Subject: Rack for microplates and lids in our assay cell

We build automated assay cells and need a microplate hotel: an open rack in which plates are stored one above another, so that a robot or a person can take any one without moving the rest. We need about 100 a year. It is a mid-priced product: cost counts, but accurate places count more.

It holds 15 standard plates (ANSI/SLAS, 127.76 × 85.48 × 14.35 mm, rim 2.41 mm high), short side and barcode to the front, and 7 loose lids of 127 × 85 × 10 mm. The robot grips the long sides within 10 mm of the front edge, lifts by 4.5 mm and draws straight out. It may set a plate down 1 mm off. A seated plate of nominal size must lie within 0.5 mm of centre each way. We teach only the lowest and highest plate places; the others must be within 0.2 mm of even spacing. Lids need no exact place, only guidance on the plates' centre line and a stop at the back.

Staff also take plates by hand, with a gloved finger under the front edge. They stand to the right of the rack and must see from there which places are full.

The room is 150 mm wide, 160 mm deep and 720 mm high above the deck. One person fits the rack, so it should weigh under 7 kg empty. The deck has two 6 mm pins, 8 mm high, one round and one diamond, at front left and back right, 100 × 100 mm apart. Two M6 steel threads lie at front right and back left, 119 × 118 mm apart, about the same centre. We tighten from above.

A push of 10 N sideways at the top may move it by 0.5 mm at most. A hand leaning on the front of a plate place with 100 N, or a 50 N knock on a lid place, must leave nothing bent. The rack stands at room temperature and is wiped with 70% ethanol or mild detergent.

---

## What governs

A filled plate weighs about 1 N, so its weight sizes nothing. Four other things do:

- **Even spacing.** The robot interpolates between two taught places, so an error must not add up from shelf to shelf.
- **Sway.** 10 N at the top of a slim tower may move it by only 0.5 mm.
- **Hands.** 100 N on the front corner of a plate shelf is the worst load on a shelf and its screws.
- **Mass.** 22 places must stay under 7 kg.

## Two uprights, and shelves set one by one

Two uprights stand 106 mm apart on a base, with the shelves between them. Front and back stay open.

| Choice | Taken | Alternative | Why it loses |
|---|---|---|---|
| Height of plate shelves | Each screwed to the uprights and set singly | All stacked on spacers | 0.02 mm of error a level, one way in the lower half and the other way in the upper, puts the middle 7 × 0.02 = 0.14 mm off even spacing; that uses up most of the 0.2 allowed |
| Plate nest | Milled | Sheet with bent tabs | A tab 0.2 mm out raises the sideways play from 0.41 to 0.61 mm; the limit is 0.5 |
| Lid places | Folded sheet on spacers | More milled nests | Seven more shelves to mill, tap and set, for an accuracy that lids don't need |
| Plate pitch | 27.5 mm | 35 mm | Adds 14 × 7.5 = 105 mm, so 745 mm high; the limit is 720 |
| Upright thickness | 15 mm | 12 mm | Sway grows by (15/12)³, from 0.42 to 0.82 mm, unless the shelf joints brace it |

At 27.5 mm there is 25 mm between a floor and the shelf above. A plate lifted by 4.5 mm reaches 18.85 mm, which leaves 6.15 mm.

## Uprights that are stiff, light and can be seen through

Each upright is 15 × 73 × 615 mm. Four windows of 18 × 125 mm take 0.36 kg out of each. Without these and the sight slots described below, the tower would weigh 7.2 kg.

Sway, at the window sections: I = (55 + 44) × 15³/12 = 27 800 mm⁴, and 10 × 615³/(3 × 69 000 × 27 800) = 0.40 mm. Above the top nest the right upright stands alone, which adds 0.02 mm. The shelves' bracing isn't counted.

From the side, a plate's ends show beyond the upright. Of its middle, the bridges between the windows would hide all in nest 6 and all but 3 mm in nest 11. The right upright, where staff stand, therefore has five narrow sight slots staggered against the windows. The left one needs none.

## A nest that catches a plate and lets fingers in

The nest measures 128.5 × 86.3 mm between its walls, so a nominal plate has 0.37 mm of play at each end and 0.41 mm at each side. Rails and lips stand 3 mm above a 2.5 mm floor. Their 1 mm lead-ins at 45° catch a plate that is up to 1.37 mm off. The front lips also slope at 30° outside, so a plate set down short can be pushed home.

The front tongue is 83 mm wide, narrower than the plate, and leaves about 15 mm of each long side free for the gripper. A notch 42 mm wide and 14 mm deep lets a finger under the front edge. The side rails are parted where the windows are, which keeps the view open.

Each shelf butts on the uprights and is held by two M3 screws a side. It pivots on the front screws, in 3.2 mm holes, and is levelled in oblong rear holes. Its height comes from a setting block, not from the shelf below.

**Bending.** If one rail took all 100 N at the tip, the stress at the front screw hole would be 100 × 63.5/42 mm³ = 151 MPa, about 55% of the yield of 6061-T6. In the gap between the rails the 2.5 mm floor alone carries the moment: 100 × 63.5 × (25/32)/55 mm³ = 90 MPa over half the width. The local peak there is higher and has to be tested.

**Grip.** At 1 N·m a screw clamps with 1/(0.2 × 0.003) = 1667 N and holds about 333 N by friction. With 100 N on a corner, the near side takes 89 N: 89 × 63.5/32 = 177 N on the rear screw and 266 N on the front one. M2.5 screws at 0.5 N·m would hold only 200 N. From about 75 N on the corner, the front one could slip by 0.1 mm from mid-hole before it bears, and leave the tip about 0.3 mm low; the limit is 0.2.

## Lid shelves as one stack

Eight 2 mm sheets make seven bays at 25 mm pitch. Three columns of 9 mm pillars space them, drawn together by M4 tie rods. The pillars leave a lane 87 mm wide, 1 mm a side for a lid. A tab bent down at the back of each shelf stops the lid in the bay below; on the lowest shelf it has no lid to stop.

The stack hangs on the left upright only, by a flange on each shelf, and stays 0.5 mm clear of the right one, so no width has to fit across two bends. The 5.2 mm flange holes take up scatter in the pillars. The flange is parted where the left pillar stands, because the pillar needs a flat seat and room beside the flange.

## Base and deck

The 136 × 135 × 25 mm base is flush with the uprights' outer faces. Its two deck screws lie outside the shelves' width, so a long key comes straight down to them. Two dowels locate the left upright, which is the datum. The right one has 0.4 mm of freedom round its foot screws and settles against the shelves.

## Made in small lots

At 100 towers a year I plan no dies.

| Piece | Material | Process | What it asks of the shape |
|---|---|---|---|
| Base | Aluminium 6061-T6, grey anodised | Milled from 30 mm plate | Holes reached from two faces |
| Uprights | 6061-T6 | Milled from flat bar | Rounded window corners and slot ends |
| Nest shelves, 15 | 6061-T6 | Milled from 6 mm plate, sides tapped in a jig | Inside radii; lead-ins and ramps at chamfer-cutter angles |
| Lid shelves, 8 | 5052-H32 | Laser cut and bent; flange holes drilled afterwards | Reliefs at the ends of tabs; a bending alloy |
| Pillars, 18 + 3 | 6061-T6, black anodised | Turned; the top three tapped | One length for all |

Screws, nuts, tie rods and dowels are bought in stainless steel, in standard sizes but for the rods' length of 165 mm.

## Right upright last

1. Press the dowels into the left upright and screw it to the base from below.
2. Fit the nest shelves to it loosely.
3. Build the lid stack on a surface plate, then screw its flanges to the left upright. The right upright would be in the way of a straight driver.
4. Add the right upright. Tighten the nests from below upward, each on a setting block, and then the last foot screws.
5. Set the tower on the deck pins and fit the two M6 screws.

## Check against the brief

| Target | Verdict |
|---|---|
| 15 plates, 7 lids, each taken alone | Met |
| 150 × 160 × 720 mm | Met: 136 × 141 × 640 mm |
| Under 7 kg empty | Met: base 1.22, uprights 2.64, nests 1.60, lid stack 0.75, fasteners 0.13; about 6.3 kg |
| Plate within 0.5 mm of centre | Not shown: 0.37 + 0.1 in the front screw holes = 0.47 mm lengthwise, 0.41 mm sideways, which leaves 0.03 and 0.09 mm for machining errors. The setting block must also place each shelf lengthwise, and the tolerances must be summed |
| Set down 1 mm off | Met: 1.37 mm |
| Even spacing within 0.2 mm | To be tested, as it rests on the setting block and, after a hard lean on a corner, on the screws' friction: 333 N against 266 N |
| 4.5 mm lift, then straight out | Met: 1.5 mm over the lips |
| Grip within 10 mm of the front; gloved finger | Grip met; finger to be tried with gloves |
| Full places seen from the right | Met; the ends show beside the upright, and at least 4 mm of the height through it |
| Lids guided and stopped | Met for a lid pushed square against the stop |
| Deck pins and threads, tightened from above | Met: 6 mm holes, 10 mm deep for 8 mm pins, 100 × 100 mm apart; screw holes 119 × 118 mm apart |
| 0.5 mm sway at 10 N | Met: 0.42 mm |
| 100 N on a plate place | To be tested: 90 MPa over half the width at the rail gap, with a higher local peak that must be worked out before release |
| 50 N on a lid place | To be tested; estimated peak 130 MPa, yield at least 160 |
| Ethanol, mild detergent | Met by aluminium and stainless steel |
| Mid price at 100 a year | Not costed; the pieces must be priced before the design is released |

I accept these weak spots:

- A lean beyond the brief's 100 N, from about 125 N on a corner, can slip a nest's front screw and leave the tip about 0.3 mm low. That nest must then be set again.
- Only friction keeps a lid from sliding forward.
- A plate turned by 180° still fits, so the barcode has to catch it.
- The tower must not be lifted by a shelf.
- Bleach and alkaline cleaners attack the aluminium.

design.py (build123d, millimetres) builds the pieces and their assembly, and ends with product, the parts list, where each made piece names the folder of its shop programs. Its other words: bodies: what moves as one, the first standing still; joins: how the copies of a body hold; joints: a tree, each at 0 in the pose drawn; after: joints that move first; loose: taken away before the rest moves; order: each copy with the way it comes from, and how far; show: about six seconds of the product at work; stands: false if it is held, hung or bolted down; mounted: what a wall, door or bench holds; prop: only held or worked on; hosted: borne by the machine named in part_of; part_of: the larger machine; carries: the load of its use; yearly: how many are made in a year; spec: the ratings, loads, sizes and flows of such a product; turn: leaves its place by turning.

FILE: design.py
"""Microplate hotel: fifteen plate nests, and seven lid bays in a stack of eight thin shelves, between two uprights."""
from math import cos, radians, sin

from build123d import *

# Uprights; heights count from the foot
GAP = 106
UPRIGHT_T, UPRIGHT_W, UPRIGHT_H = 15, 73, 615
UPRIGHT_X = (GAP + UPRIGHT_T) / 2
EDGE = 0.5
WINDOWS, WINDOW_W, WINDOW_L, WINDOW_R, WINDOW_Y = 4, 18, 125, 6, 6
BRIDGE = 23
WINDOW_PITCH = WINDOW_L + BRIDGE
MARGIN = (UPRIGHT_H + BRIDGE - WINDOWS * WINDOW_PITCH) / 2
SIGHT_W, SIGHT_Y = 11, -23.5
SIGHT_END_L = (WINDOW_L - BRIDGE) / 2
SIGHT_SLOTS = [  # centre, length: staggered against the windows
    (MARGIN + SIGHT_END_L / 2, SIGHT_END_L),
    *[(MARGIN - BRIDGE / 2 + i * WINDOW_PITCH, WINDOW_L) for i in range(1, WINDOWS)],
    (UPRIGHT_H - MARGIN - SIGHT_END_L / 2, SIGHT_END_L)]
SCREW_SPAN = 32
FRONT_Y, REAR_Y = WINDOW_Y - SCREW_SPAN / 2, WINDOW_Y + SCREW_SPAN / 2
NEST_CBORE, OBLONG = 6, 1.5  # a nest pivots on its front screws, and is levelled in the oblong rear holes
NEST_CLEAR, OBLONG_W, NEST_CBORE_DEPTH = 3.2, 3.4, 8
HANG_Z = 596  # hole to hang it by

# Base
BASE_W, BASE_L, BASE_T = GAP + 2 * UPRIGHT_T, 135, 25
DECK_INSET, DECK_CLEAR, DECK_CBORE, DECK_CBORE_DEPTH = 8.5, 6.6, 11, 7
DECK_Z = 7  # the deck screws reach this far into the cell's deck
FOOT_Z = DECK_Z + BASE_T
DECK_HOLES = [(s * (BASE_W / 2 - DECK_INSET), -s * (BASE_L / 2 - DECK_INSET)) for s in (1, -1)]
FOOT_SPAN, FOOT_CLEAR, FOOT_CBORE, FOOT_CBORE_DEPTH = 58, 5.8, 10, 10  # screws from below, in coarse holes so that the right upright can shift
DECK_PINS = [(s * 50, s * 50) for s in (1, -1)]  # reamed from below for the deck's round pin and diamond pin, on a 25 grid
DECK_PIN_D, DECK_PIN_DEPTH, DECK_PIN_PILOT = 6, 10, 5.8
DOWEL_SPAN, DOWEL_D, DOWEL_L, DOWEL_DEPTH = 40, 4, 16, 9  # pressed into the foot of the left upright, which is the datum
DOWEL_PRESS, DOWEL_PILOT = 3.98, 3.8
DOWEL_SLIP, DOWEL_SLOT, DOWEL_SLIP_DEPTH = 4.03, 1.5, 8  # in the base: a reamed hole in front and a slot behind
REAM_ROOM = 2  # drilled beyond the reamer's end

# Tapped holes: thread, pitch, thread depth, drill depth
NEST_TAP = (3, 0.5, 6, 8.2)
FLANGE_TAP = (4, 0.7, 8, 10)
FOOT_TAP = (5, 0.8, 12, 14.5)

# Front end, which both kinds of shelf share
SHELF_FRONT, SHOULDER_Y, TONGUE_W = -73.5, -51.5, 83
NOTCH_W, NOTCH_DEPTH = 42, 14
TIP_R, SHOULDER_R = 2, 3.5

# Nest shelves: SBS nest, for ANSI/SLAS 1 plates
NESTS, NEST_PITCH, FIRST_NEST_Z = 15, 27.5, 18.5
NEST_SHELF_W, NEST_SHELF_L, REAR_SHOULDER_Y = GAP, 140, 58.5
NEST_REAR = SHELF_FRONT + NEST_SHELF_L  # end of the rear tongue
NEST_W, NEST_L, NEST_Y = 86.3, 128.5, -2.5
FLOOR_T, RAIL_H, LEAD_IN = 2.5, 3, 1
NEST_T = FLOOR_T + RAIL_H
NEST_ZS = [FIRST_NEST_Z + i * NEST_PITCH for i in range(NESTS)]  # middle of each shelf
RAIL_END_Y, RAIL_R, FLARE_W, FLARE_L = 52, 3, 8, 10
LIP_L, LIP_W, LIP_R, LIP_SPAN = 17, 4, 1.5, 63
RAMP, RAMP_FOOT_Y = 30, SHELF_FRONT + 0.3  # the front lips' outer faces: a plate set down short rides over them

# Lid shelves, for SBS lids of 127 x 85 x 10; the top one roofs the last bay
LID_SHELVES, LID_PITCH, SHEET_T, BEND_R = 8, 25, 2, 2
LID_SHELF_W, LID_REAR, LID_TOP_Z = GAP - 1, 61, UPRIGHT_H - 2
LID_ZS = [LID_TOP_Z - i * LID_PITCH for i in reversed(range(LID_SHELVES))]  # top of each shelf
FLANGE_L, FLANGE_SCREW_SPAN = 64, 38  # the flange carries the left prong
FLANGE_SCREW_YS = [WINDOW_Y + s * FLANGE_SCREW_SPAN / 2 for s in (-1, 1)]
FLANGE_CLEAR = 5.2  # takes up the scatter of the pillar stack
FLANGE_H, FLANGE_SCREW_DROP = 13, 8
FLANGE_GAP = 14  # the flange is parted behind the left pillar, which stands on the flat
STOP_W, STOP_H, STOP_Y = 40, LID_PITCH - 1, NEST_Y + NEST_L / 2  # back stop of the bay below, in line with the nests' rear lips
RELIEF_W, RELIEF_DEPTH = 2, 6

# Pillars: they alone space the lid shelves, and guide a lid on the nests' centre line with 1 mm of play a side
PILLAR_D, PILLAR_L, PILLAR_X, PILLAR_Y = 9, LID_PITCH - SHEET_T, 48, 10
PILLAR_SPAN = 56
COLUMNS = [(-PILLAR_X, PILLAR_Y), *[(PILLAR_X, WINDOW_Y + s * PILLAR_SPAN / 2) for s in (-1, 1)]]
PILLAR_BORE, PILLAR_CLEAR = 4.2, 4.5
ROD_D, ROD_PITCH, ROD_L, ROD_ENTRY, PILLAR_TAP_DEPTH = 4, 0.7, 165, 8, 10  # a tie rod hangs in each column's top pillar

# What is bent down from a lid shelf: middle of its outer face, turned so that x points inward; length; height
FLANGE_ENDS = [(-FLANGE_L / 2, PILLAR_Y - FLANGE_GAP / 2), (PILLAR_Y + FLANGE_GAP / 2, FLANGE_L / 2)]
TABS = [*[(Location((-GAP / 2, (front + rear) / 2)), rear - front, FLANGE_H) for front, rear in FLANGE_ENDS],
        (Location((0, STOP_Y + SHEET_T), -90), STOP_W, STOP_H)]

# Microplate, ANSI/SLAS 1 to 4, here solid between the wells
PLATE_W, PLATE_L, PLATE_H, PLATE_R, PLATE_FLANGE_H = 85.48, 127.76, 14.35, 3.2, 2.41
BODY_W, BODY_L, BODY_CORNER, PLATE_WALL = 82, 124.3, 6, 1.2
WELL_D, WELL_DEPTH, WELL_PITCH = 6.8, 11, 9
PLATE_GRAMS = 65
LOADED = [0, 1, 2, 3, 4, 6, 7, 8, 9, 10, 11, 12]  # nests that hold a plate, from below
LID_GRAMS, LID_H = 20, 10
LIFT, TILT, DRAW = 4.5, 2, 150  # a robot lifts a plate level; a hand raises its front by TILT degrees


def tapped_hole(thread, pitch, thread_depth, drill_depth):
    CounterBoreHole((thread - pitch) / 2, thread / 2, thread_depth, drill_depth)


def reamed_hole(d, pilot, depth):
    CounterBoreHole(pilot / 2, d / 2, depth, depth + REAM_ROOM)


def make_base():
    with BuildPart() as base:
        Box(BASE_W, BASE_L, BASE_T, align=(Align.CENTER, Align.CENTER, Align.MIN))
        chamfer(base.edges().group_by(Axis.Z)[-1], EDGE)
        with Locations(Plane.XY.offset(BASE_T)):
            with Locations(*DECK_HOLES):
                CounterBoreHole(DECK_CLEAR / 2, DECK_CBORE / 2, DECK_CBORE_DEPTH)
            with Locations((-UPRIGHT_X, 0)), GridLocations(0, DOWEL_SPAN, 1, 2):
                reamed_hole(DOWEL_SLIP, DOWEL_PILOT, DOWEL_SLIP_DEPTH)
        with BuildSketch(Plane.XY.offset(BASE_T)), Locations((-UPRIGHT_X, DOWEL_SPAN / 2)):
            SlotCenterToCenter(DOWEL_SLOT, DOWEL_SLIP, rotation=90)
        extrude(amount=-DOWEL_SLIP_DEPTH, mode=Mode.SUBTRACT)
        with Locations(*DECK_PINS), Locations(-Plane.XY):
            reamed_hole(DECK_PIN_D, DECK_PIN_PILOT, DECK_PIN_DEPTH)
        with Locations(-Plane.XY), GridLocations(2 * UPRIGHT_X, FOOT_SPAN, 2, 2):
            CounterBoreHole(FOOT_CLEAR / 2, FOOT_CBORE / 2, FOOT_CBORE_DEPTH)
    return base.part


def make_upright(side):
    """What both uprights share; the outer face looks along side * x."""
    outer = side * UPRIGHT_T / 2
    with BuildPart() as upright:
        Box(UPRIGHT_T, UPRIGHT_W, UPRIGHT_H, align=(Align.CENTER, Align.CENTER, Align.MIN))
        chamfer(upright.edges().filter_by(Axis.Z).filter_by_position(Axis.X, outer, outer), EDGE)
        with BuildSketch(Plane.YZ):
            with Locations((WINDOW_Y, UPRIGHT_H / 2)), GridLocations(0, WINDOW_PITCH, 1, WINDOWS):
                RectangleRounded(WINDOW_W, WINDOW_L, WINDOW_R)
            with Locations(*[(FRONT_Y, z) for z in NEST_ZS]):
                Circle(NEST_CLEAR / 2)
            with Locations(*[(REAR_Y, z) for z in NEST_ZS]):
                SlotCenterToCenter(OBLONG, OBLONG_W, rotation=90)
            with Locations((REAR_Y, HANG_Z)):
                SlotCenterToCenter(OBLONG, NEST_CBORE, rotation=90)
        extrude(amount=UPRIGHT_T, both=True, mode=Mode.SUBTRACT)
        with BuildSketch(Plane.YZ.offset(outer)):  # counterbores
            with Locations(*[(FRONT_Y, z) for z in NEST_ZS]):
                Circle(NEST_CBORE / 2)
            with Locations(*[(REAR_Y, z) for z in NEST_ZS]):
                SlotCenterToCenter(OBLONG, NEST_CBORE, rotation=90)
        extrude(amount=-side * NEST_CBORE_DEPTH, mode=Mode.SUBTRACT)
        with Locations(-Plane.XY), GridLocations(0, FOOT_SPAN, 1, 2):
            tapped_hole(*FOOT_TAP)
    return upright.part


def make_left_upright():
    with BuildPart() as upright:
        add(make_upright(-1))
        with Locations(*[Location((UPRIGHT_T / 2, y, z - FLANGE_SCREW_DROP), (0, 90, 0)) for z in LID_ZS for y in FLANGE_SCREW_YS]):
            tapped_hole(*FLANGE_TAP)
        with Locations(-Plane.XY), GridLocations(0, DOWEL_SPAN, 1, 2):
            reamed_hole(DOWEL_PRESS, DOWEL_PILOT, DOWEL_DEPTH)
    return upright.part


def make_right_upright():
    with BuildPart() as upright:
        add(make_upright(1))
        with BuildSketch(Plane.YZ):
            for z, length in SIGHT_SLOTS:
                with Locations((SIGHT_Y, z)):
                    SlotOverall(length, SIGHT_W, rotation=90)
        extrude(amount=UPRIGHT_T, both=True, mode=Mode.SUBTRACT)
    return upright.part


def shelf_outline(width, *rear):
    """A notched tongue, a shoulder and a body of the given width; rear: its corners at the back right."""
    right = [(NOTCH_W / 2, SHELF_FRONT), (TONGUE_W / 2, SHELF_FRONT), (TONGUE_W / 2, SHOULDER_Y), (width / 2, SHOULDER_Y), *rear]
    left = [(-x, y) for x, y in reversed(right)]
    with BuildSketch() as outline:
        with BuildLine():
            Polyline(*right, *left)
            ThreePointArc(left[-1], (0, SHELF_FRONT + NOTCH_DEPTH), right[0])
        make_face()
        for x, y in right:
            root = x < width / 2 and SHELF_FRONT < y < rear[-1][1]
            for corner in ((x, y, 0), (-x, y, 0)):
                fillet(outline.vertices().sort_by_distance(corner)[0], SHOULDER_R if root else TIP_R)
    return outline.sketch


def nest_outline():
    return shelf_outline(NEST_SHELF_W, (NEST_SHELF_W / 2, REAR_SHOULDER_Y), (TONGUE_W / 2, REAR_SHOULDER_Y), (TONGUE_W / 2, NEST_REAR))


def locators():
    """Plan of the four rails and four lips; the rails and the front lips run out past the shelf's outline."""
    inside, outside = NEST_W / 2, NEST_SHELF_W / 2 + 3 * RAIL_R
    gap_front, gap_rear = WINDOW_Y - WINDOW_W / 2, WINDOW_Y + WINDOW_W / 2
    with BuildSketch() as plan:
        Polygon((inside, SHOULDER_Y + FLARE_L), (inside + 1.5 * FLARE_W, SHOULDER_Y - FLARE_L / 2),
                (outside, SHOULDER_Y - FLARE_L / 2), (outside, gap_front), (inside, gap_front), align=None)
        Polygon((inside, gap_rear), (outside, gap_rear), (outside, RAIL_END_Y), (inside, RAIL_END_Y), align=None)
        fillet(plan.vertices(), RAIL_R)
        mirror(about=Plane.YZ)
        for side, width in ((1, LIP_W), (-1, 2 * LIP_W)):
            with Locations((0, NEST_Y + side * (NEST_L + width) / 2)), GridLocations(LIP_SPAN, 0, 2, 1):
                RectangleRounded(LIP_L, width, LIP_R)
    return plan.sketch


def make_nest_shelf():
    outline = nest_outline()
    with BuildPart() as shelf:
        extrude(locators(), NEST_T, dir=(0, 0, 1))
        chamfer(shelf.edges().group_by(Axis.Z)[-1], LEAD_IN)
        extrude(outline, NEST_T, mode=Mode.INTERSECT)
        extrude(outline, FLOOR_T)
        split(bisect_by=Plane((0, RAMP_FOOT_Y, FLOOR_T), z_dir=(0, -sin(radians(RAMP)), cos(radians(RAMP)))), keep=Keep.BOTTOM)
        with Locations(*[Location((s * NEST_SHELF_W / 2, y, NEST_T / 2), (0, s * 90, 0))
                         for s in (-1, 1) for y in (FRONT_Y, REAR_Y)]):
            tapped_hole(*NEST_TAP)
    return shelf.part


def lid_deck():
    """The flat of a lid shelf up to its bends, with the bend reliefs and the holes for the tie rods."""
    with BuildSketch() as deck:
        add(shelf_outline(LID_SHELF_W, (LID_SHELF_W / 2, LID_REAR)))
        for place, length, _ in TABS:
            with Locations(place):
                Rectangle(2 * (BEND_R + SHEET_T), length, mode=Mode.SUBTRACT)
                with GridLocations(0, length + RELIEF_W, 1, 2):
                    SlotOverall(2 * RELIEF_DEPTH, RELIEF_W, mode=Mode.SUBTRACT)
        with Locations(*COLUMNS):
            Circle(PILLAR_CLEAR / 2, mode=Mode.SUBTRACT)
    return deck.sketch


def bent_tab(length, height):
    """Its outer face lies at x = 0, and the shelf toward +x."""
    with BuildPart() as tab:
        with BuildSketch(Plane.XZ) as section:
            Polygon((0, -height), (SHEET_T, -height), (SHEET_T, -SHEET_T), (RELIEF_DEPTH, -SHEET_T), (RELIEF_DEPTH, 0), (0, 0), align=None)
            fillet(section.vertices().sort_by_distance((SHEET_T, -SHEET_T, 0))[0], BEND_R)
            fillet(section.vertices().sort_by_distance((0, 0, 0))[0], BEND_R + SHEET_T)
        extrude(amount=length / 2, both=True)
        fillet(tab.edges().filter_by(Axis.X).group_by(Axis.Z)[0], TIP_R)
    return tab.part


def make_lid_shelf():
    """The top face lies at z = 0; it is screwed at the left only, so that no width across two bends has to fit."""
    with BuildPart() as shelf:
        extrude(lid_deck(), -SHEET_T)
        for place, length, height in TABS:
            add(place * bent_tab(length, height))
        with Locations(*[Location((0, y, -FLANGE_SCREW_DROP), (0, 90, 0)) for y in FLANGE_SCREW_YS]):
            Hole(FLANGE_CLEAR / 2)
    return shelf.part


def make_pillar():
    """A plain spacer, standing on z = 0."""
    with BuildPart() as pillar:
        Cylinder(PILLAR_D / 2, PILLAR_L, align=(Align.CENTER, Align.CENTER, Align.MIN))
        Hole(PILLAR_BORE / 2)
    return pillar.part


def make_top_pillar():
    """Tapped at both ends: the tie rod below, a button screw above."""
    with BuildPart() as pillar:
        Cylinder(PILLAR_D / 2, PILLAR_L, align=(Align.CENTER, Align.CENTER, Align.MIN))
        with Locations(-Plane.XY, Plane.XY.offset(PILLAR_L)):
            tapped_hole(ROD_D, ROD_PITCH, PILLAR_TAP_DEPTH, PILLAR_L)
    return pillar.part


def make_microplate():
    with BuildPart() as plate:
        with BuildSketch():
            RectangleRounded(PLATE_W, PLATE_L, PLATE_R)
        extrude(amount=PLATE_FLANGE_H)
        with BuildSketch() as body:
            Rectangle(BODY_W, BODY_L)
            chamfer(body.vertices().group_by(Axis.Y)[0], BODY_CORNER)
            fillet(body.vertices(), PLATE_R / 2)
        extrude(amount=PLATE_H)
        with BuildSketch():  # hollow of the skirt
            offset(body.sketch, -PLATE_WALL)
        extrude(amount=PLATE_H - WELL_DEPTH - PLATE_WALL, mode=Mode.SUBTRACT)
        with Locations((0, 0, PLATE_H)), GridLocations(WELL_PITCH, WELL_PITCH, 8, 12):
            Hole(WELL_D / 2, WELL_DEPTH)
    return plate.part


def make_screw(d, length, head_d, head_h, key, button=False):
    """ISO 4762 cap screw, or ISO 7380 button screw."""
    with BuildPart() as screw:
        if button:
            with BuildSketch(Plane.XZ):
                with BuildLine():
                    rim = Polyline((0.2 * head_d, head_h), (0, head_h), (0, 0), (head_d / 2, 0), (head_d / 2, 0.15 * head_h))
                    RadiusArc(rim @ 0, rim @ 1, 0.7 * head_d)
                make_face()
            revolve(axis=Axis.Z)
        else:
            Cylinder(head_d / 2, head_h, align=(Align.CENTER, Align.CENTER, Align.MIN))
        Cylinder(d / 2, length, align=(Align.CENTER, Align.CENTER, Align.MAX))
        with BuildSketch(Plane.XY.offset(head_h)):
            RegularPolygon(key / 2, 6, major_radius=False)
        extrude(amount=-0.55 * head_h, mode=Mode.SUBTRACT)
    return screw.part


def make_nut():
    """ISO 4032 M4."""
    with BuildPart() as nut:
        with BuildSketch():
            RegularPolygon(3.5, 6, major_radius=False, rotation=30)
            Circle(ROD_D / 2, mode=Mode.SUBTRACT)
        extrude(amount=3.2)
    return nut.part


def make_tie_rod():
    with BuildPart() as rod:
        Cylinder(ROD_D / 2, ROD_L, align=(Align.CENTER, Align.CENTER, Align.MAX))
    return rod.part


def make_dowel():
    with BuildPart() as dowel:
        Cylinder(DOWEL_D / 2, DOWEL_L, align=(Align.CENTER, Align.CENTER, Align.MIN))
        chamfer(dowel.edges().filter_by(GeomType.CIRCLE), DOWEL_D / 10)
    return dowel.part


def floor_z(nest):
    """Height of a nest's floor."""
    return FOOT_Z + NEST_ZS[nest] - NEST_T / 2 + FLOOR_T


if __name__ == "__main__":
    nest_shelf, lid_shelf, pillar, microplate = make_nest_shelf(), make_lid_shelf(), make_pillar(), make_microplate()
    nest_screw, foot_screw, deck_screw = make_screw(3, 12, 5.5, 3, 2.5), make_screw(5, 25, 8.5, 5, 4), make_screw(6, 25, 10, 6, 5)
    flange_screw, pillar_screw = make_screw(4, 8, 7.6, 2.2, 2.5, button=True), make_screw(4, 10, 7.6, 2.2, 2.5, button=True)
    top_pillar, tie_rod, nut, dowel = make_top_pillar(), make_tie_rod(), make_nut(), make_dowel()
    nest_screws = [Location((s * (BASE_W / 2 - NEST_CBORE_DEPTH), y, FOOT_Z + z), (0, s * 90, 0))
                   for s in (-1, 1) for z in NEST_ZS for y in (FRONT_Y, REAR_Y)]
    flange_screws = [Location((SHEET_T - GAP / 2, y, FOOT_Z + z - FLANGE_SCREW_DROP), (0, 90, 0)) for z in LID_ZS for y in FLANGE_SCREW_YS]
    foot_screws = [Location((s * UPRIGHT_X, t * FOOT_SPAN / 2, DECK_Z + FOOT_CBORE_DEPTH), (180, 0, 0)) for s in (-1, 1) for t in (-1, 1)]
    dowels = [Location((-UPRIGHT_X, t * DOWEL_SPAN / 2, FOOT_Z + DOWEL_DEPTH - DOWEL_L)) for t in (-1, 1)]
    assembly = Compound(children=[
        Location((0, 0, DECK_Z)) * make_base(),  # Base-1
        Location((-UPRIGHT_X, 0, FOOT_Z)) * make_left_upright(),  # Left upright-1
        Location((UPRIGHT_X, 0, FOOT_Z)) * make_right_upright(),  # Right upright-1
        *[Location((0, 0, floor_z(i) - FLOOR_T)) * nest_shelf for i in range(NESTS)],  # Nest shelf
        *[Location((0, 0, FOOT_Z + z)) * lid_shelf for z in LID_ZS],  # Lid shelf
        *[Location((x, y, FOOT_Z + z)) * pillar for z in LID_ZS[:-2] for x, y in COLUMNS],  # Pillar
        *[Location((x, y, FOOT_Z + LID_ZS[-2])) * top_pillar for x, y in COLUMNS],  # Top pillar
        *[Location((x, y, FOOT_Z + LID_ZS[-2] + ROD_ENTRY)) * tie_rod for x, y in COLUMNS],  # Tie rod
        *[Location((x, y, FOOT_Z + LID_ZS[-1])) * pillar_screw for x, y in COLUMNS],  # Pillar screw
        *[Location((x, y, FOOT_Z + LID_ZS[0] - SHEET_T), (180, 0, 0)) * nut for x, y in COLUMNS],  # Pillar nut
        *[place * nest_screw for place in nest_screws],  # Nest screw
        *[place * flange_screw for place in flange_screws],  # Flange screw
        *[place * foot_screw for place in foot_screws],  # Foot screw
        *[place * dowel for place in dowels],  # Dowel
        *[Location((x, y, FOOT_Z - DECK_CBORE_DEPTH)) * deck_screw for x, y in DECK_HOLES],  # Deck screw
        *[Location((0, NEST_Y, floor_z(i))) * microplate for i in LOADED],  # Microplate
    ])


def copies(name, first, last):
    return [f"{name}-{i}" for i in range(first, last + 1)]


TOP_PLATE, TOP_NEST = f"Microplate-{len(LOADED)}", f"Nest shelf-{LOADED[-1] + 1}"
GRIP = [BODY_W / 2, SHOULDER_Y - 3, floor_z(LOADED[-1]) + PLATE_H / 2]
PLATE_N, LID_N = PLATE_GRAMS * 0.00981, LID_GRAMS * 0.00981
CLIMB_N = round(PLATE_N * sin(radians(TILT)), 3)  # a carried plate rubs nothing: the share of its weight along its way out
FRONT_N = round(PLATE_N * PLATE_L / 2 / (NEST_Y + PLATE_L / 2 - GRIP[1]), 2)  # to raise the front about the rear rim
RIM_N = round(0.3 * PLATE_N, 2)  # that rim rubs on the floor only as it leaves or lands

product = {
    "name": "Microplate hotel",
    "yearly": 100,
    "part_of": "automated assay cell",
    "stands": False,
    "mounted": ["Base-1", "Deck screw-1", "Deck screw-2"],
    "pieces": {
        "Base": {"folder": "base", "material": "aluminium 6061-T6", "finish": "grey anodised"},
        "Left upright": {"folder": "left_upright", "material": "aluminium 6061-T6", "finish": "aluminium"},
        "Right upright": {"folder": "right_upright", "material": "aluminium 6061-T6", "finish": "aluminium"},
        "Nest shelf": {"folder": "nest_shelf", "material": "aluminium 6061-T6", "finish": "aluminium"},
        "Lid shelf": {"folder": "lid_shelf", "material": "aluminium 5052-H32", "finish": "aluminium"},
        "Pillar": {"folder": "pillar", "material": "aluminium 6061-T6", "finish": "black anodised"},
        "Top pillar": {"folder": "top_pillar", "material": "aluminium 6061-T6", "finish": "black anodised"},
        "Tie rod": {"bought": f"ROD M{ROD_D}x{ROD_L}", "finish": "stainless steel"},
        "Pillar screw": {"bought": "ISO7380 M4x10", "finish": "stainless steel"},
        "Pillar nut": {"bought": "ISO4032 M4", "finish": "stainless steel"},
        "Nest screw": {"bought": "ISO4762 M3x12", "finish": "stainless steel"},
        "Flange screw": {"bought": "ISO7380 M4x8", "material": "stainless steel 304", "finish": "blackened steel"},  # black-oxided A2
        "Foot screw": {"bought": "ISO4762 M5x25", "finish": "stainless steel"},
        "Dowel": {"bought": "ISO2338 4x16", "finish": "stainless steel"},
        "Deck screw": {"bought": "ISO4762 M6x25", "finish": "stainless steel", "hosted": True},
        "Microplate": {"bought": "microplate, 96 wells, ANSI/SLAS", "material": "PS medical", "finish": "white plastic",
                       "grams": PLATE_GRAMS, "prop": True}},
    "bodies": {"frame": ["Base-1"], "plate": [TOP_PLATE]},
    "joins": [*[[d, "Left upright-1", "press"] for d in copies("Dowel", 1, 2)],
              *[[f"Microplate-{n}", f"Nest shelf-{i + 1}", "rests"] for n, i in enumerate(LOADED[:-1], 1)]],
    "joints": [{"name": "pick", "type": "turn-slide", "on": "frame", "moves": "plate", "loose": True,
                "at": [0, NEST_Y + PLATE_L / 2, floor_z(LOADED[-1])], "about": [-1, 0, 0],
                "axis": [0, -cos(radians(TILT)), sin(radians(TILT))],
                "range": {"turn": [0, TILT], "slide": [0, DRAW]}, "after": {"pick.turn": TILT}}],
    # Threadlocker on all threads but the deck screws'; M3 to 1 Nm, flange screws 1.5, pillar screws and nuts 1.2, foot screws 3.5, deck screws 5
    # The lid stack is tightened with its flanges flat on a surface plate; the nests are tightened from below upward, each on a setting block
    "order": [
        {"put": ["Base-1"]},
        {"group": "datum upright", "steps": [{"put": ["Left upright-1"]}, {"put": copies("Dowel", 1, 2), "from": [0, 0, -1], "travel": 20}]},
        {"put": ["@datum upright"], "from": [0, 0, 1], "travel": 20},
        {"put": copies("Foot screw", 1, 2), "from": [0, 0, -1], "travel": 40},
        {"put": copies("Nest shelf", 1, NESTS), "from": [1, 0, 0], "travel": DRAW},
        {"put": copies("Nest screw", 1, 2 * NESTS), "from": [-1, 0, 0], "travel": 25},
        {"group": "lid stack", "steps": [
            {"put": copies("Top pillar", 1, 3)},
            {"put": copies("Tie rod", 1, 3), "from": [0, 0, -1], "travel": 20},
            {"put": [f"Lid shelf-{LID_SHELVES}"], "from": [0, 0, 1], "travel": 30},
            {"put": copies("Pillar screw", 1, 3), "from": [0, 0, 1], "travel": 20},
            *[{"put": level, "from": [0, 0, -1], "travel": ROD_L} for i in range(LID_SHELVES - 1, 0, -1)
              for level in ([f"Lid shelf-{i}"], copies("Pillar", 3 * i - 5, 3 * i - 3) if i > 1 else copies("Pillar nut", 1, 3))]]},
        {"put": ["@lid stack"], "from": [1, 0, 0], "travel": DRAW},
        {"put": copies("Flange screw", 1, 2 * LID_SHELVES), "from": [1, 0, 0], "travel": DRAW},
        {"put": ["Right upright-1"], "from": [1, 0, 0], "travel": 30},
        {"put": copies("Nest screw", 2 * NESTS + 1, 4 * NESTS), "from": [1, 0, 0], "travel": 25},
        {"put": copies("Foot screw", 3, 4), "from": [0, 0, -1], "travel": 40},
        {"put": copies("Deck screw", 1, 2), "from": [0, 0, 1], "travel": 40},
        {"put": copies("Microplate", 1, len(LOADED)), "path": [[0, 0, LIFT], [0, -DRAW, 0]]}],
    "show": [{"move": {"pick.turn": TILT}, "seconds": 0.8}, {"move": {"pick.slide": DRAW}, "seconds": 2.2},
             {"move": {"pick.slide": 0}, "seconds": 2.2}, {"move": {"pick.turn": 0}, "seconds": 0.8}],
    "carries": [{"on": [TOP_NEST], "newtons": 2}, {"on": [f"Lid shelf-{LID_SHELVES}"], "newtons": 2}],
    "spec": {
        "size": [BASE_W, BASE_L / 2 - SHELF_FRONT, 647], "grams": 7100,
        "mates": [[f"Nest shelf-{NESTS}", "SBS nest"], [TOP_PLATE, "SBS plate"], [TOP_PLATE, "wells 96"]],
        "wetted": [], "meets": ["water", "ethanol"], "range_c": [4, 40],
        "loads": [{"on": "Right upright-1", "newtons": 10, "way": [-1, 0, 0], "at": [BASE_W / 2, 0, FOOT_Z + UPRIGHT_H]},
                  {"on": f"Lid shelf-{LID_SHELVES}", "newtons": 50, "way": [0, 0, -1],  # a knock on a prong
                   "at": [LIP_SPAN / 2, SHELF_FRONT + 3, FOOT_Z + LID_TOP_Z]},
                  {"on": f"Nest shelf-{NESTS}", "newtons": 100, "way": [0, 0, -1],  # a hand leaning on a prong
                   "at": [LIP_SPAN / 2, SHELF_FRONT + 3, floor_z(NESTS - 1) + RAIL_H]}],
        "acts": [
            {"act": "raise the plate's front over the lips", "joint": "pick.turn", "from": 0, "to": TILT, "grip": TOP_PLATE, "at": GRIP,
             "hold": "Base-1", "by": [], "curve": [[0, FRONT_N], [TILT, FRONT_N]], "source": "worked"},
            {"act": "carry the plate out", "joint": "pick.slide", "from": 0, "to": DRAW, "grip": TOP_PLATE, "at": GRIP,
             "hold": "Base-1", "by": [[TOP_PLATE, TOP_NEST]], "curve": [[0, RIM_N], [1, CLIMB_N], [DRAW, CLIMB_N]], "source": "worked"},
            {"act": "carry the plate in", "joint": "pick.slide", "from": DRAW, "to": 0, "grip": TOP_PLATE, "at": GRIP,
             "hold": "Base-1", "by": [[TOP_PLATE, TOP_NEST]], "curve": [[DRAW, -CLIMB_N], [1, -CLIMB_N], [0, RIM_N]], "source": "worked"},
            {"act": "lower the plate into its nest", "joint": "pick.turn", "from": TILT, "to": 0, "grip": TOP_PLATE, "at": GRIP,
             "hold": "Base-1", "by": [], "curve": [[TILT, -FRONT_N], [0, -FRONT_N]], "source": "worked"},
            {"act": "lift a plate level by robot", "mate": "SBS plate", "from": 0, "to": LIFT, "hold": "Base-1",
             "at": [*GRIP[:2], floor_z(NESTS - 1) + PLATE_H / 2], "by": [],
             "curve": [[0, round(PLATE_N, 2)], [LIFT, round(PLATE_N, 2)]], "source": "worked"},
            {"act": "lift a parked lid level by robot", "mate": "SBS lid", "from": 0, "to": LIFT, "hold": "Base-1",
             "at": [*GRIP[:2], FOOT_Z + LID_ZS[0] + LID_H / 2], "by": [],
             "curve": [[0, round(LID_N, 2)], [LIFT, round(LID_N, 2)]], "source": "worked"}]},
}
